We run a national hydrogen race programme for schools. Each team keeps a car for the season, and our own workshop pays for the repairs. We need a 1:20 hydrogen fuel cell model car for straight sprints.

1. Volume: 2,000 cars a year.
2. Size and mass: at most 210 mm long, 95 mm wide, 65 mm high and 230 g, to suit our storage boxes.
3. Class rules: the fuel cell gives 1.2 V and 1.5 W, the motor turns at 8,000 rpm under load, and there is no battery.
4. Track: the car reaches 3.5 m/s on a level 20 m hall lane and clears floor joints 5 mm high.
5. Gearing: pupils can choose between at least two gearings, a factor of 1.5 or more apart, using their hands and a simple puller.
6. Filling: our stations give hydrogen at 0.1 bar through a plug 6.8 mm across. It has two opposite lugs, flush with its nose, 2.6 mm wide, 1.1 mm thick and 8.8 mm across. It locks by a quarter turn clockwise.
7. Gas: after purging and topping up, the car runs for at least 30 s at full power. Pupils can see the store fill, hold the gas back until the start, and vent air by hand.
8. Stopping: pupils connect and disconnect the motor by hand, where a teacher can see it.
9. Handling: anything that is pressed to vent air withstands 50 N, and a sideways knock of 20 N. The filling point withstands a push of 30 N. The car withstands a hand that holds it down with 30 N.
10. Repair: our workshop can exchange any worn or leaking unit with hex keys, a screwdriver and the puller.
11. Cost: aim for €60 a car, with tooling spread over three years.

**Design reasoning**

**From the lane to the numbers**

1. *Gear ratio.* I choose a brushed 1.2 V motor of size 180, estimated at 1 mN m and 8,000 rpm. A ratio of 4.8 on 49 mm tyres gives 8,000 / 4.8 × π × 0.049 / 60 = 4.3 m/s. At 90% gear efficiency the axle gets 4.3 mN m, a pull of 4.3 / 24.5 = 0.18 N. A 0.2 kg car then needs about 7 m to reach 3.5 m/s, before drag. A ratio of 2.6 pulls only 0.10 N, so it is the second gearing.

2. *Gas store.* Two cells at 1.25 A use 2 × 1.25 / (2 × 96,485) mol/s, or 0.31 ml/s. A rigid 13 ml tank at 0.1 bar gives up only 1.3 ml before it reaches room pressure, which is 4 s of running. A latex balloon collapses and gives up nearly all of it, about 40 s. A clear polycarbonate shell limits its size and shows it filling.

**Two cells that breathe room air**

3. *Stack.* One cell gives about 0.6 V, so two run in series. Side by side, two 40 mm cells would take 80 of the 95 mm width and leave no room for valves beside them. Back to back they share one hydrogen frame and measure 75 × 40 × 13.8 mm. The active area is 64 × 29 mm, so 1.25 A is 67 mA/cm². I rely on still air, since a fan would take part of the 1.5 W.

4. *Place.* The cell lies flat amidships. A tank above it would fit the height but cover the upper air face. The tank therefore sits over the nose and overhangs only the front 12 mm. Eight openings in the chassis feed the lower cell.

5. *Sealing.* Gaskets and felts are 0.8 mm thick. The moulded plates close on rims that leave 0.65 mm, a squeeze of 19%, so the twelve screws cannot crush the layers. Ribs and a divider lead the gas past the whole area from inlet to outlet, so that purging leaves no blind pocket.

**Fill, hold, purge**

6. *Valves.* Both use the same stem, seal and cap. A spring of about 1.6 N shuts the refill valve. The purge valve gets about 3.4 N, so that a brushing finger does not open it.

7. *Holding the gas.* A tap would add another seal. One acetal pinch clamp squeezes the feed tube from outside. I estimate a jaw gap of 1.2 mm new and 1.4 mm after creep, on 2 mm of tube wall.

**Drive that pupils can re-gear**

8. *Motor across the car.* A lengthwise motor needs right-angle gears. Across the car, module 0.5 spur gears part along the axle, so a wheel pulls off without moving the motor. The pinion has 10 and 16 teeth. With wheels of 48 and 42 teeth both pairs add up to 58, so one centre distance of 14.5 mm serves 4.8 and 2.63. The 50 and 44 tooth wheels suit an optional second pinion.

9. *Setting the mesh.* The motor holder's heel bears on the rear axle bracket while its screws are tightened. Chassis slots give it room to move.

10. *Axles.* The worst load is 50 N on the purge button, which puts about 25 N on one wheel. That wheel runs 11 mm outside its bearing, so the 2 mm axle sees 275 N mm / 0.785 mm³ = 350 MPa. Bright-drawn C45 yields above 500 MPa and takes that; a 1.5 mm axle would see 830 MPa.

11. *Bearings.* Each axle runs in oiled holes in a bent stainless bracket. Friction at the rear is about 1 N × 0.2 × 1 mm = 0.2 mN m, 5% of the drive torque. That does not justify paying for ball bearings.

**What gets a tool and what is printed**

12. The €60 aim decides this. The chassis and the holders are large or full of cross slots, and their moulds would be spread over only 6,000 cars. They are printed in PETG, which needs no tool. Gears, gas fittings and cell plates need fine teeth, clear walls or tight faces, so they are moulded.

**Making**

- Printed PETG: chassis (3 mm), central holder, tank holder, motor holder, tube holders, sliders.
- Moulded: acetal wheels and clamp; PA6 pinion; glass-filled polypropylene air grids; ABS hydrogen frame; polycarbonate tank and valve parts; glass-filled PBT stems; nitrile seals. Draft is 0.6 to 1° on many of the drawn walls.
- Metal: brackets laser cut and bent from 304; axles from C45 rod; collectors stamped from 316, then nickel and gold plated; series link laser cut from brass; valve springs coiled from stainless wire.
- Silicone gaskets are die cut, and the balloon's band is cut from silicone tube.
- The motor board is etched and routed from FR4. It carries two ring pads.
- Bought: motor, membranes, felt, balloon, O-ring tyres 43 × 3, silicone tube 2 × 4, heat-shrink sleeves, clips, screws, nuts and inserts.

**Tubes and leads**

- The fill tube runs from refill valve to tank, the feed tube from tank through the clamp to the rear of the cell, and the purge tube from the cell's right side to the purge valve.
- A red and a black lead run from the cell's tabs to crocodile clips on the motor board. Taking off a clip stops the car.

**Assembly**

1. Press the nuts into brackets and central holder, and screw these to the chassis from below.
2. Build and weld the valves. Solder the leads to their tabs, seal the anode collectors into the frame, stack and screw the cell, then solder the series link.
3. Join cell and purge valve by their tube and lower them together.
4. Set the tank holder over the front of the cell and clamp its feet with the sliders.
5. Slide in the tank and refill valve. Add the clamp and tube holders, then the other tubes.
6. Clamp the motor in its holder, push on the pinion, and screw the holder down against the rear bracket.
7. Pass the axles through, push on the wheels and attach the clips.

For service, the wheels and tank lid pull off. The motor leaves with its board, and the cell leaves with its leads and purge valve.

**Check against the brief**

1. Volume: moulding, stamping and cutting suit 2,000 a year. Printing means 16,000 pieces a year, and its machine hours are still to be worked out.
2. Size: met, about 191 × 82.4 × 55.5 mm with the tyres stretched. Mass: 175 g budgeted and about 200 g estimated, under 230 g; to be weighed.
3. 1.2 V, 1.5 W and 8,000 rpm: to be tested. The chassis covers half the panes of the lower cell, which may hold it back; the openings must then widen. There is no battery.
4. 3.5 m/s: to be tested; the sum above ignores drag. Clearance under the body: met, 6.2 mm under the slider screws. Crossing a joint: not shown. Lifting a 1 N axle over a 5 mm edge takes about 0.8 N at the hub, so the car needs speed; how much is to be worked out and tried.
5. Gearing: met, 4.8 and 2.63, a factor of 1.83. The teeth have 0.125 mm of tip clearance and the axle can shift 0.1 mm in its ears, so the printed heel must be accurate; running to be tested.
6. Filling: missed. The socket takes the lugs and the turn. But the locked plug's nose stays 5.2 − 1.1 − 1.2 = 2.9 mm off the valve cap, and hydrogen would escape between them. A soft ring on the cap must close this gap before release, and follow the plug out until the valve has shut, or the balloon loses gas; its thickness and the force it adds to locking have to be worked out. The model doesn't have this ring yet. The gas seal against your plug is to be tested.
7. Run time: about 40 s by calculation, if 0.1 bar stretches the balloon out to its shell; to be tested. Seeing the store fill and venting by hand: met. Holding the gas back: to be tested, since the clamp's grip relaxes with creep.
8. Stopping: met, with the clips. There is no fuse, and a short could draw nearly 4 A, up to a third more than 3 A clips carry. The clips are therefore rated at 5 A; their fit on the ring pads is to be checked.
9. Handling:
   - 50 N press: to be tested. The chassis alone, taken as solid plastic, would see about 19 MPa across its openings but sag about 9 mm. That is nearly all of the 9.5 mm under it, so screw heads could touch the floor. The holders stiffen it; the sag with them must be calculated, and the chassis ribbed or thickened if it still touches.
   - 20 N knock: to be tested at the glued button. The stem sees 20 × 6.6 / 1.8 = 73 MPa, within glass-filled PBT's strength of about 120 MPa.
   - 30 N plug: to be tested. The upright sees only 30 × 22.3 / 89.7 = 7.5 MPa at its foot, even without its gussets, but the nearest screw is 22 mm further back, so the holder's floor can twist between them. If it does, a third screw must go through the chassis's spare slot; the holder has no nut for it yet.
   - 30 N hand: it bends the chassis as the 50 N press does, at a lower load; sag to be tested.
10. Repair: met by exchanging units, except that the valves are press fits and the pinch clamp sits under two press-fit tube holders; their removal is to be tested. Valves are welded, so they are replaced whole. The leads are held only by their soldered, sleeved tabs, and a torn one costs a cell. This stays open: they need a strain relief, which the model lacks.
11. Cost: not costed; parts, labour and tooling over 6,000 cars must be priced before release. Printed holders, plain bearings and shared valve parts serve it.

design.py (build123d, millimetres) builds the pieces and their assembly, and ends with product, the parts list, where each made piece names the folder of its shop programs. Its other words: bodies: what moves as one, the first standing still; joins: how the copies of a body hold; joints: a tree, each at 0 in the pose drawn; after: joints that move first; stops: copies that meet at the end of a range; couples: gears, screws, belts and cables; rolls: how it runs on the floor; springs: their two ends; cables: drawn only; order: each copy with the way it comes from, and how far; show: about six seconds of the product at work; along: threaded on before the wire is fixed; limbs: a latch, tab or flap that bends as part of its piece; yearly: how many are made in a year; spec: the ratings, loads, sizes and flows of such a product; drives: what moves each axis; tolerances: datums, sizes and fits that matter, by piece. Part 1 of 2:

FILE: design.py
"""Hydrogen sprint car, 1:20. The nose points to -x, the left side is -y."""
from math import acos, atan2, copysign, cos, degrees, hypot, pi, radians, sin, tan

from build123d import *


DRAFT, FINE_DRAFT = 1, 0.6
PRINT_PLAY = 0.2
CRUSH = 0.15  # how far a printed flat or rib stands into what it grips
M3_HOLE, M3_CLOSE_HOLE = 3.4, 3.2  # ISO 273, medium and fine
NUT_D, NUT_H, NUT_SHANK_D, NUT_SHANK_H = 6.3, 1.5, 4.2, 0.9  # M3 clinch nut
NUT_FLATS, NUT_T = 5.5, 2.4  # ISO 4032 M3 nut
INSERT_D, INSERT_L = 4, 4  # M3 heat-set insert
SCREW_L, BOLT_L = 6, 16

# Running gear
WHEELBASE = 141
AXLE_X = WHEELBASE / 2
AXLE_D, AXLE_L, AXLE_CHAMFER = 2, 70, 0.2
FLAT_DEPTH, AXLE_FLAT_L = 0.25, 2.6  # flats on the axles and the motor shaft carry the torque
SLIP_BORE, GRIP_BORE, GRIP_L, LEAD_IN = 2.04, 1.94, 2, 0.2  # wheels and pinion grip on a short land; a wheel pulls off by hand, the pinion with the kit's gear remover
TYRE_D, TYRE_CORD, TYRE_STRETCH = 49, 3, 0.5  # O-ring 43 x 3
AXLE_Z = TYRE_D / 2
TYRE_R = (TYRE_D - TYRE_CORD) / 2
BRACKET_L, BRACKET_W, BRACKET_T, BRACKET_BEND_R = 55, 10, 1, 1
BRACKET_RISE, EAR_SHOULDER, EAR_R, EAR_HOLE = 12, 5, 2.4, 2.2  # the axle runs oiled in the ears
BRACKET_NUT_Y = 20
BRACKET_SLOT_L = 3.8  # across the car, for one screw of each pair
HUB_Y = BRACKET_L / 2 + 0.3  # end play of an axle

# Wheel, measured outward from the end of its hub
HUB_D, HUB_BORE_L = 3.6, AXLE_L / 2 - HUB_Y  # pushed home, the wheel leaves the end play
HUB_CORE_D = 1  # cores the hub beyond the axle
GEAR_AT, RIM_AT, WEB_AT, WEB_T, RIM_W = 4.2, 7.4, 10.9, 1, 5.8
TYRE_AT = RIM_AT + RIM_W / 2
RIM_R, RIM_INNER_R, GEAR_WALL = 22.8, 20.2, 1.1
BOSS_D, BOSS_H, PIP_D, PIP_H = 4.2, 1.1, 2, 0.4
HUB_RIBS, HUB_RIB_T, HUB_RIB_AT, HUB_RIB_R = 6, 0.8, 2.8, 6
RIM_LUGS, LUG_D, LUG_PROUD = 6, 1.4, 0.6

# Gears: a pair has 58 teeth together. The pinion on the car drives wheel 48 or 42; wheels 50 and 44 take the kit's spare (8 and 14 teeth), which stays off the car
MODULE, PRESSURE_ANGLE, SHIFT, BACKLASH = 0.5, 20, 0.3, 0.06
WHEEL_TEETH = {"left front": 50, "left rear": 48, "right rear": 44, "right front": 42}
PINION_TEETH, PINION_SPARE_TEETH, PINION_STEP, PINION_Y = 10, 16, 4.1, -26
RATIO = WHEEL_TEETH["left rear"] / PINION_TEETH
CENTRES, MESH_ANGLE = MODULE * (WHEEL_TEETH["left rear"] + PINION_TEETH) / 2, 23

# Chassis
CHASSIS_T = 3
DECK = AXLE_Z - BRACKET_RISE
UNDERSIDE = DECK - CHASSIS_T
WIDE, NARROW = 40, 30  # half widths
NOSE_X, NOSE_FLAT, NOSE_ARC, NOSE_END_X = -94.5, 8.5, (-90.8, 20.8), -82.5
FLARE_X, STEP_X, TAIL_X = -45, 45, 90
SLOT_Y, SLOT_W, SLOT_REAR_X = 26.3, 7.6, -30
SPARE_SLOT_X, SPARE_SLOT_L = -6.5, 11
GROOVE_INSET, GROOVE_W, GROOVE_DEPTH, GROOVE_END_X = 1.6, 1.9, 0.8, -82.5

# Fuel cell: two cells back to back on one hydrogen frame
CELL_X, CELL_L, CELL_W, CELL_R = -0.8, 75, 40, 4
GRID_T, FRAME_T = 3.8, 3.4
LAYER_L, LAYER_W, LAYER_R, LAYER_PLAY = 67.4, 32.4, 2, 0.1  # collectors, gaskets and membranes lie in pockets inside the screws
COLLECTOR_T, PUNCH_R, MEMBRANE_T, SEAL_LAND = 0.2, 0.2, 0.1, 1.7
ACTIVE_L, ACTIVE_W, ACTIVE_R = LAYER_L - 2 * SEAL_LAND, LAYER_W - 2 * SEAL_LAND, 0.5
SHEET_T, SQUEEZED_T = 0.8, 0.65  # gaskets and diffusion layers, free and clamped
STOP_H = 2 * SQUEEZED_T + MEMBRANE_T  # of the rims on which the plates close, with about 45 N a screw
GRID_AT = FRAME_T / 2 + STOP_H
SEALANT_W, SEALANT_DEPTH = 1, 0.2  # groove under the border of each anode collector
GAS_RIB_T, GAS_WEB_T, GAS_GAP, GAS_POST_L = 1.6, 1, 5, 3
CELL_Z = DECK + GRID_AT + GRID_T
CELL_TOP = CELL_Z + GRID_AT + GRID_T
BAY_PITCH, WINDOW_PITCH_X, WINDOW_PITCH_Y, WINDOW_L, WINDOW_W = 17.5, 7.6, 7.8, 5.8, 6.5
CROSS_W, CROSS_H, PANE_PITCH_X, PANE_PITCH_Y = 1.1, 1.8, 3.3, 3.6  # the cross is wide enough to fill
PANE_L, PANE_W = PANE_PITCH_X - CROSS_W, PANE_PITCH_Y - CROSS_W
WINDOWS = [(bay * BAY_PITCH + side * WINDOW_PITCH_X / 2, row * WINDOW_PITCH_Y) for bay in (-1.5, -0.5, 0.5, 1.5) for side in (-1, 1) for row in (-1.5, -0.5, 0.5, 1.5)]
PANES = [(x + i * PANE_PITCH_X / 2, y + j * PANE_PITCH_Y / 2) for x, y in WINDOWS for i in (-1, 1) for j in (-1, 1)]
SCREW_INSET, END_SCREW_PITCH = 2, 15
SIDE_SCREWS = [(i * BAY_PITCH, j * (CELL_W / 2 - SCREW_INSET)) for i in (-1, 0, 1) for j in (-1, 1)]
END_SCREWS = [(i * (CELL_L / 2 - SCREW_INSET), j * END_SCREW_PITCH) for i in (-1, 1) for j in (-1, 0, 1)]
CELL_SCREWS = SIDE_SCREWS + END_SCREWS
CELL_SCREW_D, CELL_SCREW_L, CELL_HEAD_D, CELL_HEAD_H = 1.8, 12, 3.2, 1.5
CELL_SEAT, CELL_HOLE, CELL_PILOT = 1.6, 2, 1.5  # the screws grip 5 mm of the lower grid
DOWEL_D, DOWEL_H, DOWEL_X, DOWEL_Y = 1.4, 1, 1.5 * BAY_PITCH, CELL_W / 2 - SCREW_INSET  # two on the right of each rim set the next plate
CORE_WALL, CORE_W, CORE_DEPTH, CORE_BREAK = 1.2, 1.3, 3, 4.6  # slots that core the rims out
MARK_D, SMALL_MARK_D, DIMPLE_D = 2.7, 1.6, 1
TAB_X, TAB_W, TAB_OUT, TAB_HOLE, TAB_HOLE_OUT = 5.5, 3.5, 3, 1.2, 1.9
LINK_W, LINK_T, LINK_MARGIN, LINK_OUT = 5.5, 0.3, 1.2, 2
ANODE_Z, CATHODE_Z = FRAME_T / 2 - COLLECTOR_T / 2, GRID_AT + COLLECTOR_T / 2  # middles of the collectors
INLET_Y, OUTLET_X, PORT_L = 10.2, -20.7, 5.5

# Gas line: nozzles for silicone tube 2 x 4
TUBE_D, TUBE_BORE, CUFF_D, CUFF_BORE, CUFF_TAPER = 4, 2, 4.6, 2.8, 1.5
NOZZLE_D, NOZZLE_BORE = 3, 1

# Tank, measured forward from the mouth of its shell
TANK_X, TANK_Z, TANK_L, TANK_D, TANK_WALL = -27.5, 41.3, 50, 23.2, 1
TANK_BOSS_D, TANK_BOSS_H, VENT_D, VENT_R = 6.4, 2, 1.2, 6.3
LID_D, LID_T, SKIRT_L, SPIGOT_D, SPIGOT_L, SPIGOT_BEAD = 25.4, 1.6, 3, 12, 9, 0.12
LID_NOZZLE_Y, LID_NOZZLE_L, LID_RIBS = 2.4, 7.7, 12
LID_GRIP = 0.12  # the skirt is so much larger than the mouth; it is pulled out by its flange to change the balloon
BALLOON_T, BAND_AT, BAND_L, BAND_BORE, BAND_D = 0.15, 4.2, 3.5, 11.5, 14.5  # the balloon fills the shell under 0.1 bar

# Tank holder, measured from its rear face
TANK_HOLDER_X, WING_H, WING_Y, RING_D, RING_W = -35.5, 17, 34, 27.4, 10.5
RING_CHAMFER, RING_BLEND = 0.7, 1.5
HOLLOW_WALL, HOLLOW_W, HOLLOW_PITCH, HOLLOW_L = 1.6, 8, 9.2, (10.8, 14.4, 14.4, 14.4, 10.8)  # five hollows underneath, gabled to print
WING_TIP, WING_KNEE, WING_FRONT = (-1.2, WING_Y), (-13.6, 23.2), (-20.8, 6)
FOOT_W, FOOT_H = SLOT_W - 2 * PRINT_PLAY, 2.2
FOOT_X = TANK_HOLDER_X - SLOT_W / 2
SLIDER_W, SLIDER_T, SLIDER_NIP = 10.8, 1.6, 0.1  # the flange nips the chassis, then the tongue lands on the insert and takes the screw's load
TONGUE_H = CHASSIS_T - FOOT_H - SLIDER_NIP

# Valves, measured inward from the mouth of the barrel
VALVE_BORE, VALVE_TRAVEL, VALVE_FLOOR, VALVE_NOZZLE_L = 4.8, 1.5, 1.2, 5.5
CAP_D, CAP_T, CAP_SPIGOT_D, CAP_SPIGOT_L, SEAT_D = 7.6, 1.2, 5.2, 1.6, 3  # spigot and seat
STEM_D, STEM_FLATS, STEM_L = 2.8, 2.2, 9
HEAD_D, HEAD_T, TAIL_D, TAIL_L = 4.2, 1.2, 1.7, 2.2
SEAL_D, SEAL_BORE, SEAL_T, SEAL_SQUEEZED = 4, 2.4, 2.4, 2.15  # as moulded; it is stretched onto the stem
HEAD_AT = CAP_SPIGOT_L + SEAL_SQUEEZED + HEAD_T  # depth of the face that the spring presses
VALVE_SPRING_D, REFILL_WIRE, REFILL_SPRING_L, PURGE_WIRE, PURGE_SPRING_L = 2.8, 0.3, 9.4, 0.35, 5.4
DIRECTOR_H, DIRECTOR_R, DIRECTOR_L = 0.3, 3.2, 5  # energy directors, 90 degrees, which melt away in the ultrasonic welds
REFILL_X, REFILL_Z, REFILL_BARREL_D, REFILL_RIB_D, FLANGE_D, FLANGE_T = -0.2, 37.8, 6.7, 10.8, 13, 1.6
KEY_W, KEY_R = 1.6, 6.3  # takes the twist of the filling plug
SOCKET_W, SOCKET_L, SOCKET_WALL, SOCKET_MOUTH, NOTCH_W = 12, 6.4, 1.2, 7, 2.8
DETENT, DETENT_RAMP, STOP_RIB_T, STOP_RIB_H = 0.3, 0.5, 1, 2.2  # behind the front wall of the socket
PEG_D = 1.1
PEG_PITCH = SOCKET_W - 2 * SOCKET_WALL - PEG_D - 0.1
PURGE_X, PURGE_Y, PURGE_Z = -2.5, 34.3, 38.4
COLLAR_L = 2  # lengthens the seat of the purge valve in its tower
BUTTON_D, BUTTON_H = 6.2, 4.6
REFILL_L = HEAD_AT + REFILL_SPRING_L + VALVE_FLOOR
PURGE_L = HEAD_AT + PURGE_SPRING_L + VALVE_FLOOR

# Pinch clamp, measured from its front face on the axis of the tube
CLAMP_X, CLAMP_Y, CLAMP_W, CLAMP_T, CLAMP_BASE_T, CLAMP_DROP = 13, 26.5, 9.5, 1.4, 1.8, 6
LOOP_X, LOOP_R, CLAMP_HOLE = 18.5, 5.5, 4.6
LOOP_Z = LOOP_R - CLAMP_DROP
CLAMP_ROOT, CLAMP_SWING, HOOK_ROOT, HOOK_SWING = (LOOP_X + LOOP_R - CLAMP_T / 2, LOOP_Z), 14, (CLAMP_T / 2, -3.4), 10
LEVER_TIP, HOOK_TOP, BARB_X, BARB_Z, UNDERCUT = (3.7, 9.4), 8.6, 2.9, 4.2, 10  # the undercut draws the hook over the lever
THUMB_RIBS, THUMB_RIB_PITCH, THUMB_RIB_H = 8, 1.3, 0.2
FINGER_W, FINGER_GAP, TENON_X, TENON_L, TENON_H = 4, 3.8, 9, 4, 4

# Central holder, heights from the deck
HOLDER_FRONT_X, HOLDER_REAR_X = -8.2, 64.8
FLOOR_T, BLOCK_H, PLATEAU_H, RIM_T = 3, 8, 4.5, 3
UPRIGHT_Y, UPRIGHT_T, UPRIGHT_W = -26, 5.8, 16
TOWER_D, TOWER_H, TOWER_SLIT, TOWER_BLEND = 11.4, 19, 2.6, 2
TAB_BAY_X, ISLAND_X, ISLAND_R = 11.6, 48.6, 5.4  # end of the bay for the tabs; the island that the feed tube turns round
HOLDER_SCREWS = [(21.7, -29.8), (56.9, 23)]
CLAMP_Z = DECK + FLOOR_T + CLAMP_DROP
REFILL_Y = UPRIGHT_Y - UPRIGHT_T - FLANGE_T

# Motor, size 180, and its holder
MOTOR_D, MOTOR_FLATS, MOTOR_L, MOTOR_TILT, MOTOR_FRONT_Y = 20.4, 15.4, 32, 60, -22
MOTOR_X, MOTOR_Z = AXLE_X - CENTRES * cos(radians(MESH_ANGLE)), AXLE_Z + CENTRES * sin(radians(MESH_ANGLE))
MOTOR_BOSS_D, MOTOR_EDGE_R, SHAFT_D, SHAFT_L = 6, 0.7, 2, 11.8
BELL_D, BELL_H = 11, 0.8  # the nylon end bell keeps the board off the can
MOTOR_TAGS = [(7.6, -1.7), (-7.6, 1.7)]
BAND_Y, BAND_W, BAND_T, SLIT_W = 2, 20, 2.4, 1.2
EAR_OUT, EAR_BLUNT, EAR_W, BOLT_OUT, BOLT_SEAT, NUT_SEAT = 16.8, 14.6, 10.4, 12.7, 7.5, 5.6
THUMB_X, THUMB_Z, THUMB_R, THUMB_W = 36.7, 31.2, 2.3, 9.5
THUMB_Y = BAND_Y - THUMB_W / 2
MOUNT_X, HEEL_X = 49, AXLE_X - BRACKET_W / 2  # the foot stands on the deck, its heel against the rear bracket, which sets the mesh
MOUNT_SCREWS = [(MOTOR_X, BAND_Y - share * BAND_W) for share in (0.25, 0.75)]
MOUNT_SLOT_L, MOTOR_STOP_W, MOTOR_STOP_H = 4.2, 4, 1.6

# Motor board, along and across the flats of the motor, and the clips on it
BOARD_T, BOARD_EDGE, BOARD_HOLE, TAG_HOLE, RING_HOLE, RING_INSET = 1.6, 17, 6.4, 2, 3.6, 3.7
BOARD_CORNERS = [(10.9, -4.8, 1), (10.9, BOARD_EDGE, 3), (-4, BOARD_EDGE, 3), (-10.4, 4, 2), (-10.4, -4.8, 2)]  # x, y, radius
RINGS = {"red": (-1.6, BOARD_EDGE - RING_INSET), "black": (7.2, BOARD_EDGE - RING_INSET)}
JAW_R, JAW_GAP, CLIP_LEAN, BOOT_AT, BOOT_L = 1.3, 2.6, 5, 6.3, 33
CLIP_REACH = {"red": 5.4, "black": 3}  # of the jaws past the middle of the board
WIRE_D, SLEEVE_D, SLEEVE_L, SLEEVE_WALL, SLEEVE_FLAT = 1.8, 2.8, 21, 0.5, 2
LEAD_WAYS = {"red": Vector(11, -5.5, 15).normalized(), "black": Vector(14.5, -5, 13).normalized()}  # from the eyes of the tabs

ON_BASE = (Align.CENTER, Align.CENTER, Align.MIN)
UNDER_TOP = (Align.CENTER, Align.CENTER, Align.MAX)


def lean(height, angle=DRAFT):
    """How far a drafted wall leans over its height."""
    return height * tan(radians(angle))


def polar(radius, angle):
    return radius * cos(radians(angle)), radius * sin(radians(angle))


def profile(corners, plane=Plane.XZ):
    """A closed outline through corners (u, v) or (u, v, radius)."""
    with BuildSketch(plane) as sketch:
        with BuildLine():
            Polyline(*[corner[:2] for corner in corners], close=True)
        make_face()
        for u, v, radius in (corner for corner in corners if len(corner) == 3):
            fillet(sketch.vertices().sort_by_distance((u, v, 0))[0], radius)
    return sketch.sketch


def gear(teeth, shift, plane):
    """Involute spur gear with a tooth on +x."""
    pitch_r = MODULE * teeth / 2
    base_r = pitch_r * cos(radians(PRESSURE_ANGLE))
    tip_r, root_r = pitch_r + MODULE * (1 + shift), pitch_r - MODULE * (1.25 - shift)
    thickness = MODULE * (pi / 2 + 2 * shift * tan(radians(PRESSURE_ANGLE))) - BACKLASH

    def involute(radius):
        angle = acos(base_r / radius)
        return tan(angle) - angle

    start = max(base_r, root_r)
    radii = [start + (tip_r - start) * share for share in (0, 0.15, 0.4, 0.7, 1)]
    flank = [(r, degrees(thickness / 2 / pitch_r + involute(pitch_r) - involute(r))) for r in radii]
    foot, top, step = flank[0][1], flank[-1][1], 360 / teeth
    with BuildLine() as tooth:
        for side in (-1, 1):
            Spline(*[polar(r, side * angle) for r, angle in flank])
            if root_r < base_r:
                Line(polar(root_r, side * foot), polar(base_r, side * foot))
        CenterArc((0, 0), tip_r, -top, 2 * top)
        CenterArc((0, 0), root_r, foot, step - 2 * foot)
    with BuildSketch(plane) as sketch:
        make_face([edge.rotate(Axis.Z, k * step) for k in range(teeth) for edge in tooth.edges()])
    return sketch.sketch


def flatted(diameter, flats, plane):
    """A circle with two flats."""
    with BuildSketch(plane) as sketch:
        Circle(diameter / 2)
        Rectangle(2 * diameter, flats, mode=Mode.INTERSECT)
    return sketch.sketch


def keyed(diameter, plane):
    """A bore for a 2 mm shaft with a flat on +x, as tight on the flat as on the round."""
    with BuildSketch(plane) as sketch:
        Circle(diameter / 2)
        split(bisect_by=Plane.YZ.offset(diameter / 2 - FLAT_DEPTH), keep=Keep.BOTTOM)
    return sketch.sketch


def gripping_hole(diameter):
    """A printed hole with three flats, which grip whatever the printer's scatter"""
    with BuildSketch() as sketch:
        Circle(diameter / 2 + CRUSH)
        RegularPolygon(diameter / 2 - CRUSH, 3, major_radius=False, rotation=90, mode=Mode.INTERSECT)
    return sketch.sketch


# ---------------------------------------------------------------- chassis and running gear


def chassis_outline(inset=0):
    """The plan of the chassis."""
    arc_x, arc_y = NOSE_ARC
    with BuildSketch() as sketch:
        with BuildLine():
            Line((NOSE_X, 0), (NOSE_X, NOSE_FLAT))
            ThreePointArc((NOSE_X, NOSE_FLAT), (arc_x, arc_y), (NOSE_END_X, NARROW))
            Polyline((NOSE_END_X, NARROW), (FLARE_X, NARROW), (FLARE_X + WIDE - NARROW, WIDE), (STEP_X, WIDE), (STEP_X, NARROW), (TAIL_X, NARROW), (TAIL_X, 0))
            mirror(about=Plane.XZ)
        make_face()
        fillet(sketch.vertices().filter_by(lambda v: abs(v.Y) > NARROW - 1), 3)
        if inset:
            offset(amount=-inset)
    return sketch.sketch


def make_chassis():
    slots = [((FOOT_X + SLOT_REAR_X) / 2, side * SLOT_Y) for side in (-1, 1)]
    with BuildPart() as chassis:
        extrude(chassis_outline(), CHASSIS_T)
        with BuildSketch(Plane.XY.offset(CHASSIS_T)):  # groove round the nose
            add(chassis_outline(GROOVE_INSET))
            add(chassis_outline(GROOVE_INSET + GROOVE_W), mode=Mode.SUBTRACT)
            with Locations((GROOVE_END_X, 0)):
                Rectangle(WIDE, 2 * WIDE, align=(Align.MAX, Align.CENTER), mode=Mode.INTERSECT)
        extrude(amount=-GROOVE_DEPTH, mode=Mode.SUBTRACT)
        with BuildSketch():
            with Locations(*slots):
                SlotCenterToCenter(SLOT_REAR_X - FOOT_X, SLOT_W)
            with Locations((SPARE_SLOT_X, -SLOT_Y)):
                SlotOverall(SPARE_SLOT_L, M3_HOLE)
            with GridLocations(WHEELBASE, 0, 2, 1):  # close holes set the axles parallel
                with Locations((0, -BRACKET_NUT_Y)):
                    Circle(M3_CLOSE_HOLE / 2)
                with Locations((0, BRACKET_NUT_Y)):
                    SlotOverall(BRACKET_SLOT_L, M3_CLOSE_HOLE, rotation=90)
            with Locations(*MOUNT_SCREWS):
                SlotOverall(MOUNT_SLOT_L, M3_HOLE)
            with Locations(*HOLDER_SCREWS):
                Circle(M3_HOLE / 2)
            with Locations((CELL_X, 0)), GridLocations(BAY_PITCH, 2 * WINDOW_PITCH_Y, 4, 2):  # each gives air to four windows of the lower cell
                RectangleRounded(WINDOW_PITCH_X + WINDOW_L, WINDOW_PITCH_Y, 3)
        extrude(amount=CHASSIS_T, mode=Mode.SUBTRACT)
    return chassis.part


def ear_corners():
    """Half an ear (across, up), from its shoulder to where the slope meets the round end."""
    reach, rise = BRACKET_W / 2, BRACKET_RISE - EAR_SHOULDER
    angle = degrees(acos(EAR_R / hypot(reach, rise)) - atan2(rise, reach))
    across, up = polar(EAR_R, angle)
    return [(reach, EAR_SHOULDER), (across, BRACKET_RISE + up)]


def make_axle_bracket():
    shoulder, touch = ear_corners()
    half, top = BRACKET_L / 2, BRACKET_RISE + EAR_R
    inner, bend = half - BRACKET_T, BRACKET_BEND_R
    with BuildPart() as bracket:
        channel = [(-half, top), (-half, 0, bend + BRACKET_T), (half, 0, bend + BRACKET_T), (half, top), (inner, top), (inner, BRACKET_T, bend), (-inner, BRACKET_T, bend), (-inner, top)]
        extrude(profile(channel, Plane.YZ), BRACKET_W / 2, both=True)
        with BuildSketch(Plane.XZ):
            with BuildLine():
                Polyline((0, 0), (BRACKET_W / 2, 0), shoulder, touch)
                RadiusArc(touch, (0, top), -EAR_R)
                mirror(about=Plane.YZ)
            make_face()
            with Locations((0, BRACKET_RISE)):
                Circle(EAR_HOLE / 2, mode=Mode.SUBTRACT)
        extrude(amount=half, both=True, mode=Mode.INTERSECT)
        with GridLocations(0, 2 * BRACKET_NUT_Y, 1, 2):
            Hole(NUT_SHANK_D / 2)
    return bracket.part


def make_axle():
    with BuildPart() as axle:
        Cylinder(AXLE_D / 2, AXLE_L)
        chamfer(axle.edges().filter_by(GeomType.CIRCLE), AXLE_CHAMFER)
        with Locations(*[(AXLE_D / 2, 0, end * AXLE_L / 2) for end in (-1, 1)]):
            Box(2 * FLAT_DEPTH, AXLE_D, 2 * AXLE_FLAT_L, mode=Mode.SUBTRACT)
    return axle.part


def make_wheel(teeth):
    web_out, rim_out, boss = WEB_AT + WEB_T, RIM_AT + RIM_W, WEB_AT + WEB_T + BOSS_H
    bore_r, hub_r, core_r, land = SLIP_BORE / 2, HUB_D / 2, HUB_CORE_D / 2, HUB_BORE_L - GRIP_L
    gear_inner_r = MODULE * (teeth / 2 - 1.25 - SHIFT) - GEAR_WALL
    with BuildPart() as wheel:
        disc = [(0, web_out - 0.2), (core_r - 0.05, web_out - 0.2), (core_r, HUB_BORE_L), (core_r + 0.2, land + 0.1), (bore_r, land - 0.3), (bore_r, 0.3), (bore_r + LEAD_IN, 0), (hub_r, 0), (hub_r + lean(WEB_AT), WEB_AT),
                (RIM_INNER_R, WEB_AT), (RIM_INNER_R + 0.2, RIM_AT), (RIM_R, RIM_AT, 0.4), (RIM_R, rim_out, 0.4), (RIM_INNER_R + 0.8, rim_out), (RIM_INNER_R, web_out),
                (BOSS_D / 2, web_out), (BOSS_D / 2 - 0.1, boss, 0.4), (PIP_D / 2, boss), (PIP_D / 2 - 0.1, boss + PIP_H), (0, boss + PIP_H)]
        revolve(profile(disc), Axis.Z)
        with BuildPart(mode=Mode.SUBTRACT):  # the land that grips, and a seat for the whole end of the axle
            extrude(keyed(GRIP_BORE, Plane.XY.offset(HUB_BORE_L)), -GRIP_L - 0.3)
            with Locations((0, 0, HUB_BORE_L)):
                Cone(AXLE_D / 2 - AXLE_CHAMFER + HUB_BORE_L, AXLE_D / 2 - AXLE_CHAMFER, HUB_BORE_L, align=UNDER_TOP, mode=Mode.INTERSECT)
        with Locations((0, 0, TYRE_AT)):
            Torus(TYRE_R + TYRE_STRETCH, TYRE_CORD / 2, mode=Mode.SUBTRACT)
        with BuildPart(mode=Mode.PRIVATE) as rib:
            rib_h = WEB_AT - HUB_RIB_AT
            with BuildSketch(Plane.XY.offset(WEB_AT)):
                with Locations((bore_r + 0.3, 0)):
                    Rectangle(HUB_RIB_R, HUB_RIB_T + 2 * lean(rib_h, FINE_DRAFT), align=(Align.MIN, Align.CENTER))
            extrude(amount=rib_h, dir=(0, 0, -1), taper=FINE_DRAFT)
            extrude(profile([(0, WEB_AT), (HUB_RIB_R, WEB_AT), (hub_r - 0.2, HUB_RIB_AT), (0, HUB_RIB_AT)]), HUB_RIB_T, both=True, mode=Mode.INTERSECT)
        with PolarLocations(0, HUB_RIBS):
            add(rib.part)
        with Locations((0, 0, RIM_AT - LUG_PROUD)), PolarLocations(RIM_INNER_R + 0.2, RIM_LUGS):  # ejector lugs
            Cone(LUG_D / 2, LUG_D / 2 + 0.08, WEB_AT - RIM_AT + LUG_PROUD, align=ON_BASE)
        with Locations((0, 0, web_out + 0.3)), PolarLocations(RIM_INNER_R + 0.5, RIM_LUGS):  # notches in the outer rim
            Cylinder(LUG_D / 2, RIM_W, align=ON_BASE, mode=Mode.SUBTRACT)
        with BuildPart():  # ring gear
            extrude(gear(teeth, -SHIFT, Plane.XY.offset(GEAR_AT)), WEB_AT - GEAR_AT)
            with Locations((0, 0, GEAR_AT)):
                Cone(gear_inner_r, gear_inner_r - lean(WEB_AT - GEAR_AT), WEB_AT - GEAR_AT, align=ON_BASE, mode=Mode.SUBTRACT)
    return wheel.part


def make_wheel_50():
    return make_wheel(WHEEL_TEETH["left front"])


def make_wheel_48():
    return make_wheel(WHEEL_TEETH["left rear"])


def make_wheel_44():
    return make_wheel(WHEEL_TEETH["right rear"])


def make_wheel_42():
    return make_wheel(WHEEL_TEETH["right front"])


def make_tyre():
    with BuildPart() as tyre:
        Torus(TYRE_R, TYRE_CORD / 2)  # as sold; its groove stretches it by 2%
    return tyre.part


# ---------------------------------------------------------------- drive


def make_pinion():
    """Two steps: the small one drives the 48 wheel; turned round, the large one drives the 42 wheel."""
    length, mouth = 2 * PINION_STEP, SHAFT_D / 2 + LEAD_IN
    with BuildPart() as pinion:
        extrude(gear(PINION_SPARE_TEETH, SHIFT, Plane.XY), PINION_STEP)
        extrude(gear(PINION_TEETH, SHIFT, Plane.XY.offset(PINION_STEP)), PINION_STEP)
        extrude(keyed(GRIP_BORE, Plane.XY), length, mode=Mode.SUBTRACT)
        for at in (0, PINION_STEP + GRIP_L / 2):
            extrude(keyed(SLIP_BORE, Plane.XY.offset(at)), PINION_STEP - GRIP_L / 2, mode=Mode.SUBTRACT)
        with Locations(Plane.XY, Plane((0, 0, length), z_dir=(0, 0, -1))):  # either lead-in stops on the end of the shaft's flat
            Cone(mouth, mouth - 0.5, 0.5, align=ON_BASE, mode=Mode.SUBTRACT)
    return pinion.part


def make_motor_can():
    """Can, magnets, end bell, brushes and bushes; z = 0 is the front face."""
    wall, bell = 0.6, 2.5
    with BuildPart() as can:
        extrude(flatted(MOTOR_D, MOTOR_FLATS, Plane.XY), BELL_H - MOTOR_L)
        fillet(can.faces().sort_by(Axis.Z)[-1].edges(), MOTOR_EDGE_R)
        extrude(flatted(MOTOR_D - 2 * wall, MOTOR_FLATS - 2 * wall, Plane.XY.offset(-1)), bell + 1 - MOTOR_L, mode=Mode.SUBTRACT)
        with BuildSketch(Plane.XY.offset(-5)):  # magnets
            add(flatted(MOTOR_D - wall, MOTOR_FLATS - 4, Plane.XY))
            Circle(6.9, mode=Mode.SUBTRACT)
        extrude(amount=-18)
        with Locations((0, 2.25, bell - MOTOR_L), (0, -2.25, bell - MOTOR_L)):  # brushes
            Box(8, 0.4, 3, align=ON_BASE)
        Cylinder(MOTOR_BOSS_D / 2, 1.7, align=ON_BASE)
        with Locations((0, 0, -MOTOR_L)):
            Cylinder(BELL_D / 2, BELL_H, align=ON_BASE)
            Cylinder(MOTOR_BOSS_D / 2, 2, align=UNDER_TOP)
            with Locations(*[(x, y, BELL_H) for x, y in MOTOR_TAGS]):  # insulated from the can by the end bell
                Box(TAG_HOLE - 0.1, 0.4, BELL_H + 3.4, align=UNDER_TOP)
            Cylinder(SHAFT_D / 2 + 0.02, MOTOR_L + 2, align=ON_BASE, mode=Mode.SUBTRACT)
        with Locations((0, 0, -2.8)):  # vents
            Cylinder(1.2, 2 * MOTOR_D, rotation=(0, 90, 0), mode=Mode.SUBTRACT)
    return can.part


def make_motor_rotor():
    with BuildPart() as rotor:
        shaft = [(0, SHAFT_L), (SHAFT_D / 2 - 0.2, SHAFT_L), (SHAFT_D / 2, SHAFT_L - 0.2), (SHAFT_D / 2, -1.1), (2, -1.1), (2, 2.6 - MOTOR_L), (SHAFT_D / 2, 2.6 - MOTOR_L), (SHAFT_D / 2, 0.3 - MOTOR_L), (0, 0.3 - MOTOR_L)]
        revolve(profile(shaft), Axis.Z)
        with BuildSketch(Plane.XY.offset(-5.5)):  # three wound poles
            Circle(6.6)
            with PolarLocations(5.5, 3):
                Rectangle(5, 1.8, mode=Mode.SUBTRACT)
        extrude(amount=-17)
        with Locations((SHAFT_D / 2 - FLAT_DEPTH, 0, MOTOR_FRONT_Y - PINION_Y + LEAD_IN)):
            Box(SHAFT_D, SHAFT_D, SHAFT_L, align=(Align.MIN, Align.CENTER, Align.MIN), mode=Mode.SUBTRACT)
    return rotor.part


def make_motor_holder():
    """Lies on the motor's axis, x to the rear and y up."""
    def at(x, z):
        return x - MOTOR_X, z - MOTOR_Z

    tilted = Plane.XY.rotated((0, 0, MOTOR_TILT))
    bolt = Plane(tilted.from_local_coords((BOLT_OUT, 0, BAND_W / 2)), x_dir=tilted.x_dir, z_dir=tilted.y_dir)
    floor, toe, cell_end = DECK + FLOOR_T + PRINT_PLAY, CELL_TOP + PRINT_PLAY, CELL_X + CELL_L / 2 + 0.5
    seat = BAND_Y - MOTOR_FRONT_Y - MOTOR_EDGE_R * (2 - 2 ** 0.5)  # where the ramp that meets the rounded edge of the can begins
    with BuildPart() as holder:
        with BuildSketch(tilted.offset((BAND_W - EAR_W) / 2)):  # ear for the bolt
            Circle(EAR_OUT)
            Rectangle(EAR_OUT, MOTOR_FLATS + 2 * BAND_T - 0.4, align=(Align.MIN, Align.CENTER), mode=Mode.INTERSECT)
        extrude(amount=EAR_W)
        fillet(holder.edges().filter_by(GeomType.CIRCLE), 3.5)
        split(bisect_by=Plane.YZ.offset(EAR_BLUNT), keep=Keep.BOTTOM)
        with BuildPart() as band:
            with BuildSketch(tilted) as outline:
                add(flatted(MOTOR_D + 2 * BAND_T, MOTOR_FLATS + 2 * BAND_T, Plane.XY))
                fillet(outline.vertices(), 3)
            extrude(amount=BAND_W)
            chamfer(band.edges().filter_by(Plane.XY), 0.5)
        foot = [(MOUNT_X, DECK), (HEEL_X, DECK), (HEEL_X, floor), (HEEL_X - 3, floor + 3), (HEEL_X - 3, MOTOR_Z), (MOUNT_X, MOTOR_Z), (MOUNT_X - 3, MOTOR_Z - 5), (MOUNT_X - 3, floor + 4), (MOUNT_X, floor)]
        extrude(profile([at(*corner) for corner in foot], Plane.XY), BAND_W, dir=(0, 0, 1))
        with BuildSketch():  # tab; its toe holds the rear of the cell down
            with Locations(at(THUMB_X, THUMB_Z)):
                Circle(THUMB_R)
            tab = [(THUMB_X, THUMB_Z + THUMB_R), (THUMB_X - THUMB_R + 0.4, THUMB_Z), (THUMB_X - THUMB_R + 0.4, toe), (cell_end, toe), (cell_end, toe - 2), (MOUNT_X - 2, floor + 4), (MOUNT_X + 1.5, THUMB_Z + THUMB_R)]
            add(profile([at(*corner) for corner in tab], Plane.XY))
        extrude(amount=THUMB_W)
        with Locations((0, MOTOR_STOP_H - MOTOR_D / 2, BAND_W)):  # the motor is pushed in up to this finger
            Box(MOTOR_STOP_W, MOTOR_STOP_H + BAND_T + 1, seat + MOTOR_STOP_H + 0.4 - BAND_W, align=(Align.CENTER, Align.MAX, Align.MIN))
        extrude(flatted(MOTOR_D, MOTOR_FLATS, tilted), seat, mode=Mode.SUBTRACT)
        with Locations((0, 0, seat)):
            Cone(MOTOR_D / 2, MOTOR_D / 2 - 3, 3, align=ON_BASE, mode=Mode.SUBTRACT)
        with BuildSketch(tilted):
            Rectangle(EAR_OUT + 1, SLIT_W, align=(Align.MIN, Align.CENTER))
        extrude(amount=BAND_W, mode=Mode.SUBTRACT)
        with Locations(bolt.offset(BOLT_SEAT)):
            Cylinder(3, 6, align=ON_BASE, mode=Mode.SUBTRACT)
            Cylinder(M3_HOLE / 2, BOLT_L + 4, align=UNDER_TOP, mode=Mode.SUBTRACT)
        with BuildSketch(bolt.offset(-NUT_SEAT)):  # trap for an ISO 4032 M3 nut
            RegularPolygon(NUT_FLATS / 2 + 0.1, 6, major_radius=False)
            Rectangle(NUT_FLATS, NUT_FLATS + 0.2, align=(Align.MIN, Align.CENTER))
        extrude(amount=-6, mode=Mode.SUBTRACT)
        with Locations(*[(*at(x, DECK), BAND_Y - y) for x, y in MOUNT_SCREWS]):  # for the inserts
            Cylinder(INSERT_D / 2, INSERT_L + 1.5, rotation=(-90, 0, 0), align=ON_BASE, mode=Mode.SUBTRACT)
    return holder.part


def coil(outer, wire, length):
    with BuildPart() as spring:
        with BuildSketch():
            Circle(outer / 2)
            Circle(outer / 2 - wire, mode=Mode.SUBTRACT)
        extrude(amount=length)
    return spring.part


def make_motor_board():
    with BuildPart() as board:
        extrude(profile(BOARD_CORNERS, Plane.XY), BOARD_T, dir=(0, 0, 1))
        Hole(BOARD_HOLE / 2)
        with Locations(*MOTOR_TAGS):
            Hole(TAG_HOLE / 2)
        with Locations(*RINGS.values()):
            Hole(RING_HOLE / 2)
    return board.part


def make_crocodile_clip():
    """The tips of the jaws are at z = 0."""
    jaw_l, gap = 17, JAW_GAP / 2
    with BuildPart() as clip:
        with BuildSketch():
            SlotCenterToCenter(JAW_GAP, 2 * JAW_R)
            SlotCenterToCenter(JAW_GAP, 2 * JAW_R - 0.6, mode=Mode.SUBTRACT)
        extrude(amount=jaw_l)
        teeth = [(gap + 0.45 * (k % 2), 0.6 * k) for k in range(3)] + [(gap, 7)] + [(gap + 0.45 * (k % 2), 7 + 0.6 * k) for k in range(1, 7)] + [(gap, 12)]
        extrude(profile(teeth + [(-x, z) for x, z in reversed(teeth)]), 2 * JAW_R, both=True, mode=Mode.SUBTRACT)
        with Locations((0, 0, 14.5)):  # pivot rivet
            Cylinder(0.6, 2 * JAW_R + 0.6, rotation=(90, 0, 0))
        thumb = [(gap + 0.8, jaw_l - 1), (gap + 1.2, jaw_l - 1), (3.3, 27), (2.9, 27)]
        tail = [(-gap - 0.8, jaw_l - 1), (-gap - 1.2, jaw_l - 1), (-1.4, 29), (-1, 29)]
        for leaf in (thumb, tail):
            extrude(profile(leaf), 0.8, both=True)
        with Locations((0, 0, 28)):  # crimp barrel
            Cylinder(1.4, 6, align=ON_BASE)
            Cylinder(WIRE_D / 2, 6, align=ON_BASE, mode=Mode.SUBTRACT)
    return clip.part


def make_clip_boot():
    outside = [(3.1, 0), (3.2, 9), (3.5, 14), (4.1, 20), (3.6, 25), (2.4, 29), (2, BOOT_L)]
    inside = [(r - 0.55, z) for r, z in outside]
    with BuildPart() as boot:
        with BuildSketch(Plane.XZ):
            with BuildLine():
                Spline(*outside)
                Spline(*inside)
                Line(outside[0], inside[0])
                Line(outside[-1], inside[-1])
            make_face()
        revolve(axis=Axis.Z)
    return boot.part


def lead_sleeve(way):
    """Shrunk over lead, solder and tab, and butted against the side of the cell; the origin is the eye of the tab."""
    side, along = Plane.XZ.offset(-TAB_HOLE_OUT), Plane((0, 0, 0), z_dir=way)
    with BuildPart() as sleeve:
        with BuildSketch(side):
            SlotOverall(TAB_W + 2 * SLEEVE_WALL, SLEEVE_FLAT)
        extrude(amount=TAB_OUT + SLEEVE_WALL)
        fillet(sleeve.faces().sort_by(Axis.Y)[0].edges(), SLEEVE_WALL)
        with Locations(along):
            Cylinder(SLEEVE_D / 2, SLEEVE_L, align=ON_BASE)
            Cylinder(WIRE_D / 2, SLEEVE_L, align=ON_BASE, mode=Mode.SUBTRACT)
        with BuildSketch(side):
            Rectangle(TAB_W, COLLECTOR_T)
        extrude(amount=TAB_OUT, mode=Mode.SUBTRACT)
    return sleeve.part


def make_red_sleeve():
    return lead_sleeve(LEAD_WAYS["red"])


def make_black_sleeve():
    return lead_sleeve(LEAD_WAYS["black"])


# ---------------------------------------------------------------- printed holders


def make_central_holder():
    """Seats the rear of the cell, the refill valve on the left, clamp and purge valve on the right."""
    front, rear = HOLDER_FRONT_X, HOLDER_REAR_X
    cell_y, cell_x, corner = CELL_W / 2 + PRINT_PLAY, CELL_X + CELL_L / 2 + PRINT_PLAY, CELL_R + PRINT_PLAY
    tab_y, slot_y = -CELL_W / 2 - TAB_OUT - 0.4, CUFF_D / 2 + 0.3
    valve_z, upright_out = REFILL_Z - DECK, UPRIGHT_Y - UPRIGHT_T
    with BuildPart() as holder:
        plan = [(front, -WIDE, 1.5), (STEP_X, -WIDE, 3), (STEP_X, -NARROW, 3), (rear, -NARROW, 1), (rear, NARROW, 1), (STEP_X, NARROW, 3), (STEP_X, WIDE, 3), (front, WIDE, TOWER_D / 2),
                (front, cell_y, 2), (cell_x, cell_y, corner), (cell_x, -cell_y, corner), (TAB_BAY_X, -cell_y, 1), (TAB_BAY_X, tab_y, 1), (front, tab_y, 1)]
        extrude(profile(plan, Plane.XY), BLOCK_H, dir=(0, 0, 1))
        fillet(holder.faces().sort_by(Axis.Z)[-1].edges(), 0.6)
        tray = [(front + RIM_T, RIM_T - WIDE), (STEP_X - RIM_T, RIM_T - WIDE, 1), (STEP_X - RIM_T, RIM_T - NARROW, 4), (rear + 1, RIM_T - NARROW), (rear + 1, INLET_Y - slot_y), (STEP_X - 1, INLET_Y - slot_y),
                (STEP_X - 1, INLET_Y + slot_y), (0, INLET_Y + slot_y), (front - 1, 0), (front - 1, UPRIGHT_Y), (front + RIM_T, UPRIGHT_Y)]
        extrude(profile(tray, Plane.XY.offset(FLOOR_T)), BLOCK_H, dir=(0, 0, 1), mode=Mode.SUBTRACT)
        bend = [(STEP_X - 2, INLET_Y - slot_y - 1), (rear + 1, INLET_Y - slot_y - 1), (rear + 1, NARROW + 4), (STEP_X + 0.7, NARROW + 4), (STEP_X + 0.7, NARROW), (STEP_X - 1, CLAMP_Y + slot_y), (cell_x - 1, CLAMP_Y + slot_y),
                (cell_x - 1, CLAMP_Y - slot_y + 0.4), (ISLAND_X, CLAMP_Y - slot_y + 0.4, ISLAND_R), (ISLAND_X, INLET_Y + slot_y, ISLAND_R), (STEP_X - 2, INLET_Y + slot_y)]
        extrude(profile(bend, Plane.XY.offset(PLATEAU_H)), BLOCK_H, dir=(0, 0, 1), mode=Mode.SUBTRACT)  # way of the feed tube
        with Locations((STEP_X + 0.7, -WIDE, PLATEAU_H)):  # the rim is low under the pinion
            Box(rear - STEP_X, WIDE - NARROW + RIM_T + 1, BLOCK_H, align=Align.MIN, mode=Mode.SUBTRACT)

        with BuildSketch(), Locations((MOUNT_X - 1, BAND_Y - BAND_W / 2)):  # room for the foot of the motor holder
            RectangleRounded(2 * (rear - MOUNT_X), BAND_W + 3, 3, align=(Align.MIN, Align.CENTER))
        extrude(amount=FLOOR_T, mode=Mode.SUBTRACT)

        with BuildPart() as upright:  # of the refill valve
            with BuildSketch(Plane.XZ.offset(-UPRIGHT_Y)), Locations((REFILL_X, valve_z)):
                Circle(UPRIGHT_W / 2)
                Rectangle(UPRIGHT_W, valve_z - FLOOR_T, align=(Align.CENTER, Align.MAX))
            extrude(amount=UPRIGHT_T)
            chamfer(upright.edges().filter_by(Plane.XZ).filter_by(lambda e: e.center().Z > BLOCK_H), 0.5)
            with BuildSketch(Plane.XZ.offset(-UPRIGHT_Y)), Locations((REFILL_X, valve_z)):
                Circle(REFILL_RIB_D / 2 - CRUSH)
                Rectangle(KEY_W + 2 * PRINT_PLAY, valve_z - BLOCK_H - 2, align=(Align.CENTER, Align.MAX))
            extrude(amount=UPRIGHT_T, mode=Mode.SUBTRACT)
        gusset = [(upright_out + 1, FLOOR_T), (upright_out + 1, valve_z - SOCKET_W / 2 - 1), (upright_out, valve_z - SOCKET_W / 2 - 1), (1 - WIDE, BLOCK_H - 0.2), (1 - WIDE, FLOOR_T)]
        for side in (-1, 1):
            extrude(profile(gusset, Plane.YZ.offset(REFILL_X + side * (UPRIGHT_W - RIM_T) / 2)), RIM_T / 2, both=True)

        with BuildPart() as tower:  # of the purge valve
            with Locations((PURGE_X, PURGE_Y)):
                Cylinder(TOWER_D / 2, TOWER_H, align=ON_BASE)
            fillet(tower.faces().sort_by(Axis.Z)[-1].edges(), 0.5)
        with BuildPart():  # blends it into the block
            with Locations((PURGE_X, PURGE_Y, BLOCK_H)):
                Cylinder(TOWER_D / 2 + TOWER_BLEND - 0.3, TOWER_BLEND - 0.3, align=ON_BASE)
                with Locations((0, 0, TOWER_BLEND)):
                    Torus(TOWER_D / 2 + TOWER_BLEND - 0.05, TOWER_BLEND - 0.05, mode=Mode.SUBTRACT)
            with Locations((front + 0.7, WIDE - 0.7)):
                Box(2 * TOWER_D, 2 * TOWER_D, TOWER_H, align=(Align.MIN, Align.MAX, Align.MIN), mode=Mode.INTERSECT)
        seat_z = PURGE_Z - PURGE_L - COLLAR_L - DECK
        seat_r = CAP_D / 2 - lean(PURGE_L + COLLAR_L, FINE_DRAFT) - 0.1
        with Locations((PURGE_X, PURGE_Y)):  # the barrel is gripped all along its seat; its tube, already on it, goes down the slit
            Cylinder(CUFF_D / 2 + 0.3, TOWER_H, align=ON_BASE, mode=Mode.SUBTRACT)
            with Locations((0, 0, seat_z)):
                Cone(seat_r, seat_r + lean(PURGE_L, FINE_DRAFT), PURGE_L, align=ON_BASE, mode=Mode.SUBTRACT)
            with Locations((0, 0, TOWER_H)):
                Cone(seat_r, seat_r + 0.4, 0.4, align=UNDER_TOP, mode=Mode.SUBTRACT)
        way = TUBE_D / 2 + 0.3
        gate = [(PURGE_Y + side * y, z) for side, half in ((1, 1), (-1, -1)) for y, z in [(way, 0), (way, 7), (TOWER_SLIT / 2, 8.5), (TOWER_SLIT / 2, TOWER_H)][::half]]
        extrude(profile(gate, Plane.YZ.offset(PURGE_X)), TOWER_D, dir=(-1, 0, 0), mode=Mode.SUBTRACT)

        pocket = [(CLAMP_X - PRINT_PLAY, FLOOR_T), (CLAMP_X + LOOP_X + LOOP_R + PRINT_PLAY, FLOOR_T), (CLAMP_X + LOOP_X + LOOP_R + PRINT_PLAY, BLOCK_H), (CLAMP_X - 3.4, BLOCK_H), (CLAMP_X - 3.4, FLOOR_T + 1.6), (CLAMP_X - PRINT_PLAY, FLOOR_T + 1.6)]
        extrude(profile(pocket, Plane.XZ.offset(-CLAMP_Y)), CLAMP_W / 2 + PRINT_PLAY, both=True, mode=Mode.SUBTRACT)  # for the pinch clamp
        with Locations((CLAMP_X + LOOP_X + TENON_X, CLAMP_Y, BLOCK_H)), GridLocations(0, FINGER_GAP + FINGER_W, 1, 2):  # mortises of the tube holders
            Box(TENON_L + 0.1, FINGER_W + 0.1, TENON_H + 0.4, align=UNDER_TOP, mode=Mode.SUBTRACT)

        with Locations(*HOLDER_SCREWS):  # seats of the round nuts
            Cylinder(M3_HOLE / 2, BLOCK_H, align=ON_BASE, mode=Mode.SUBTRACT)
            with Locations((0, 0, FLOOR_T - NUT_H)):
                Cylinder(NUT_D / 2 - 0.04, BLOCK_H, align=ON_BASE, mode=Mode.SUBTRACT)
                Cylinder(NUT_SHANK_D / 2, NUT_SHANK_H, align=UNDER_TOP, mode=Mode.SUBTRACT)
    return holder.part

def make_tank_holder():
    axis_z = TANK_Z - DECK
    with BuildPart() as holder:
        with BuildSketch():
            with BuildLine():
                Polyline((0, 0), (0, WING_Y), WING_TIP, WING_KNEE)
                TangentArc(WING_KNEE, WING_FRONT, tangent=Vector(WING_KNEE) - Vector(WING_TIP))
                Line(WING_FRONT, (WING_FRONT[0], 0))
                mirror(about=Plane.XZ)
            make_face()
        extrude(amount=WING_H)
        fillet(holder.faces().sort_by(Axis.Z)[-1].edges().filter_by(lambda e: e.center().X < -1), 0.8)
        with BuildPart() as ring:
            with BuildSketch(Plane.YZ), Locations((0, axis_z)):
                Circle(RING_D / 2)
                Rectangle(RING_D, axis_z - WING_H + 1, align=(Align.CENTER, Align.MAX))
            extrude(amount=-RING_W)
            chamfer(ring.edges().filter_by(Plane.YZ).filter_by(lambda e: e.center().Z > WING_H), RING_CHAMFER)
        root = [(RING_D / 2 + RING_BLEND + 1, WING_H - 1), (RING_D / 2 + RING_BLEND + 1, WING_H), (RING_D / 2, WING_H, RING_BLEND), (RING_D / 2, WING_H + RING_BLEND + 1)]
        extrude(profile(root + [(-y, *rest) for y, *rest in reversed(root)], Plane.YZ.offset(-RING_CHAMFER)), RING_W - 2 * RING_CHAMFER, dir=(-1, 0, 0))
        with BuildSketch(Plane.YZ), Locations((0, axis_z)):
            add(gripping_hole(TANK_D - 2 * lean(TANK_X - TANK_HOLDER_X, FINE_DRAFT)))
        extrude(amount=RING_W, dir=(-1, 0, 0), taper=FINE_DRAFT, mode=Mode.SUBTRACT)  # tapered like the shell
        pocket_l = TANK_HOLDER_X - CELL_X + CELL_L / 2 + PRINT_PLAY  # over the front of the cell
        Box(pocket_l, CELL_W + 2 * PRINT_PLAY, CELL_TOP - DECK + 2 * PRINT_PLAY, align=(Align.MAX, Align.CENTER, Align.MIN), mode=Mode.SUBTRACT)
        for k, length in enumerate(HOLLOW_L, -2):
            half = HOLLOW_W / 2
            hollow = [(0, -half), (0, half), (half - length, half), (-length, 0), (half - length, -half)]
            extrude(profile(hollow, Plane((-pocket_l - HOLLOW_WALL, k * HOLLOW_PITCH, 0))), WING_H - HOLLOW_WALL, dir=(0, 0, 1), mode=Mode.SUBTRACT)
        feet = [(FOOT_X - TANK_HOLDER_X, side * SLOT_Y) for side in (-1, 1)]
        with BuildSketch():
            with Locations(*feet):
                Circle(FOOT_W / 2)
                Rectangle(SLOT_W / 2, FOOT_W, align=(Align.MIN, Align.CENTER))
        extrude(amount=-FOOT_H)
        with Locations(*[(x, y, -FOOT_H) for x, y in feet]):  # for the inserts
            Cylinder(INSERT_D / 2, INSERT_L + 1.5, align=ON_BASE, mode=Mode.SUBTRACT)
    return holder.part


def make_slider():
    """Clamps a foot of the tank holder from under the chassis"""
    with BuildPart() as slider:
        with BuildSketch():
            Circle(SLIDER_W / 2)
            split(bisect_by=Plane.YZ.offset(SLOT_W / 2), keep=Keep.BOTTOM)
        extrude(amount=SLIDER_T)
        with BuildSketch(Plane.XY.offset(SLIDER_T)):
            Circle(FOOT_W / 2)
            Rectangle(FOOT_W / 2, FOOT_W, align=(Align.MIN, Align.CENTER))
        extrude(amount=TONGUE_H)
        Hole(M3_HOLE / 2)
    return slider.part


def make_tube_holder():
    """Arches over the loop of the pinch clamp, whose centre is the origin; a pair holds the tube between them."""
    inner_r, foot = LOOP_R + 0.1, DECK + BLOCK_H - CLAMP_Z - LOOP_Z
    heel, tip = (TENON_X + TENON_L / 2 + 0.4, foot), polar(inner_r, 66)
    with BuildPart() as holder:
        with BuildSketch() as arch:
            with BuildLine():
                Line((inner_r, foot), heel)
                ThreePointArc(heel, (8.3, 5.2), (tip[0], 8.2))
                Line((tip[0], 8.2), tip)
                RadiusArc(tip, (inner_r, 0), inner_r)
                Line((inner_r, 0), (inner_r, foot))
            make_face()
            fillet(arch.vertices().group_by(Axis.X)[0], 1)
        extrude(amount=FINGER_W)
        fillet(holder.faces().sort_by(Axis.Z)[-1].edges().sort_by(SortBy.LENGTH)[-1], 0.7)
        with Locations((TENON_X, foot)):
            Box(TENON_L, TENON_H, FINGER_W, align=(Align.CENTER, Align.MAX, Align.MIN))
        chamfer(holder.edges().filter_by(Axis.Z).group_by(Axis.Y)[0], 0.5)
        with Locations((TENON_X, foot - TENON_H / 2 - 0.3)), GridLocations(TENON_L + 2 * CRUSH - 1.5, 1.8, 2, 2):  # crush ribs
            Cylinder(0.8, FINGER_W, align=ON_BASE)
    return holder.part


# ---------------------------------------------------------------- fuel cell


def pocket(tab_x, plane):
    """Where the layers lie, with the way out for the tab of a collector"""
    with BuildSketch(plane) as sketch:
        RectangleRounded(LAYER_L + 2 * LAYER_PLAY, LAYER_W + 2 * LAYER_PLAY, LAYER_R + LAYER_PLAY)
        with Locations((tab_x, 0)):
            Rectangle(TAB_W + 2 * LAYER_PLAY, CELL_W, align=(Align.CENTER, Align.MAX))
    return sketch.sketch


def stop_rim(tab_x, hole):
    """Stands round the layers from z = 0; the next plate closes on it, over its two dowels."""
    with BuildPart() as rim:
        with BuildSketch():
            RectangleRounded(CELL_L, CELL_W, CELL_R)
            add(pocket(tab_x, Plane.XY), mode=Mode.SUBTRACT)
            with Locations(*CELL_SCREWS):
                Circle(hole / 2, mode=Mode.SUBTRACT)
        extrude(amount=STOP_H)
        with Locations((0, DOWEL_Y, STOP_H)), GridLocations(2 * DOWEL_X, 0, 2, 1):
            Cylinder(DOWEL_D / 2, DOWEL_H, align=ON_BASE)
        chamfer(rim.edges().group_by(Axis.Z)[-1], 0.3)
    return rim.part


def rim_cores(plane, *ports):
    """Slots down from the top of a rim, broken at screws, corners, dowels, tabs and ports."""
    with BuildPart() as cores:
        with BuildSketch(plane):
            for inset, mode in ((CORE_WALL, Mode.ADD), (CORE_WALL + CORE_W, Mode.SUBTRACT)):
                Rectangle(CELL_L - 2 * inset, CELL_W - 2 * inset, mode=mode)
            with Locations(*CELL_SCREWS, *GridLocations(CELL_L - 2 * SCREW_INSET, 2 * DOWEL_Y, 2, 2).local_locations, (DOWEL_X, DOWEL_Y), (-DOWEL_X, DOWEL_Y)):
                Rectangle(CORE_BREAK, CORE_BREAK, mode=Mode.SUBTRACT)
            with Locations((TAB_X, -DOWEL_Y), (-TAB_X, -DOWEL_Y), *ports):
                Rectangle(CORE_BREAK + 2, CORE_BREAK + 2, mode=Mode.SUBTRACT)
        extrude(amount=-CORE_DEPTH)
    return cores.part


def dowel_holes(plane):
    """A hole and a slot"""
    with BuildPart() as holes:
        with BuildSketch(plane):
            with Locations((DOWEL_X, DOWEL_Y)):
                Circle(DOWEL_D / 2 + 0.06)
            with Locations((-DOWEL_X, DOWEL_Y)):
                SlotCenterToCenter(0.5, DOWEL_D + 0.12)
        extrude(amount=DOWEL_H + 0.2)
    return holes.part


def air_grid(upper):
    """z = 0 is the face on the gasket."""
    hole_r = (CELL_HOLE if upper else CELL_PILOT) / 2
    with BuildPart() as grid:
        with BuildSketch():
            RectangleRounded(CELL_L, CELL_W, CELL_R)
        extrude(amount=GRID_T, taper=DRAFT)
        extrude(pocket(TAB_X, Plane.XY), COLLECTOR_T, mode=Mode.SUBTRACT)
        with BuildPart(mode=Mode.PRIVATE) as window:
            with BuildSketch():
                RectangleRounded(WINDOW_L, WINDOW_W, 0.5)
            extrude(amount=GRID_T - CROSS_H)
            draft(window.faces().sort_by(Axis.Z)[1:-1], Plane.XY, DRAFT)
            with GridLocations(PANE_PITCH_X, PANE_PITCH_Y, 2, 2):  # four panes round a sunken cross
                Box(PANE_L, PANE_W, GRID_T, align=ON_BASE)
        with Locations(*[(x, y, GRID_T) for x, y in WINDOWS]):
            add(window.part, rotation=(180, 0, 0), mode=Mode.SUBTRACT)
        with Locations(*CELL_SCREWS):
            Cone(hole_r, hole_r + lean(GRID_T, FINE_DRAFT), GRID_T, align=ON_BASE, mode=Mode.SUBTRACT)
        if upper:
            with BuildPart(mode=Mode.PRIVATE) as seat:  # of a screw's head, open to the edge
                with BuildSketch():
                    Circle(CELL_HEAD_D / 2 + 0.05)
                    Rectangle(SCREW_INSET + 0.2, CELL_HEAD_D - 0.4, align=(Align.MIN, Align.CENTER))
                extrude(amount=CELL_SEAT)
                draft(seat.faces().sort_by(Axis.Z)[1:-1], Plane.XY, -DRAFT)
            for x, y in CELL_SCREWS:
                outward = atan2(y, 0) if (x, y) in SIDE_SCREWS else atan2(0, x)
                add(Pos(x, y, GRID_T - CELL_SEAT) * Rot(0, 0, degrees(outward)) * seat.part, mode=Mode.SUBTRACT)
            add(dowel_holes(Plane.XY), mode=Mode.SUBTRACT)
        else:
            add(OVER * stop_rim(-TAB_X, CELL_PILOT))
            add(OVER * rim_cores(Plane.XY.offset(STOP_H)), mode=Mode.SUBTRACT)
        with Locations((0, 0, GRID_T)):  # ejector marks
            with GridLocations(BAY_PITCH, CELL_W - 5.2, 4, 2):
                Cylinder(MARK_D / 2, 0.2, mode=Mode.SUBTRACT)
            with GridLocations(CELL_L - 5, END_SCREW_PITCH, 2, 2):
                Cylinder(MARK_D / 2, 0.2, mode=Mode.SUBTRACT)
            with GridLocations(BAY_PITCH / 2, 0, 7, 1):
                Cylinder(SMALL_MARK_D / 2, 0.2, mode=Mode.SUBTRACT)
            with GridLocations(2 * BAY_PITCH, 2 * WINDOW_PITCH_Y, 2, 2):  # dimples in the wide bars
                Cylinder(DIMPLE_D / 2, 1, mode=Mode.SUBTRACT)
    return grid.part


def make_upper_air_grid():
    return air_grid(upper=True)


def make_lower_air_grid():
    return air_grid(upper=False)


def cell_ports():
    """Each port as a plane on the side of the frame, with the thickness of the wall behind it."""
    return [(Plane((CELL_L / 2, INLET_Y, 0), z_dir=(1, 0, 0)), (CELL_L - ACTIVE_L) / 2), (Plane((OUTLET_X, CELL_W / 2, 0), z_dir=(0, 1, 0)), (CELL_W - ACTIVE_W) / 2)]
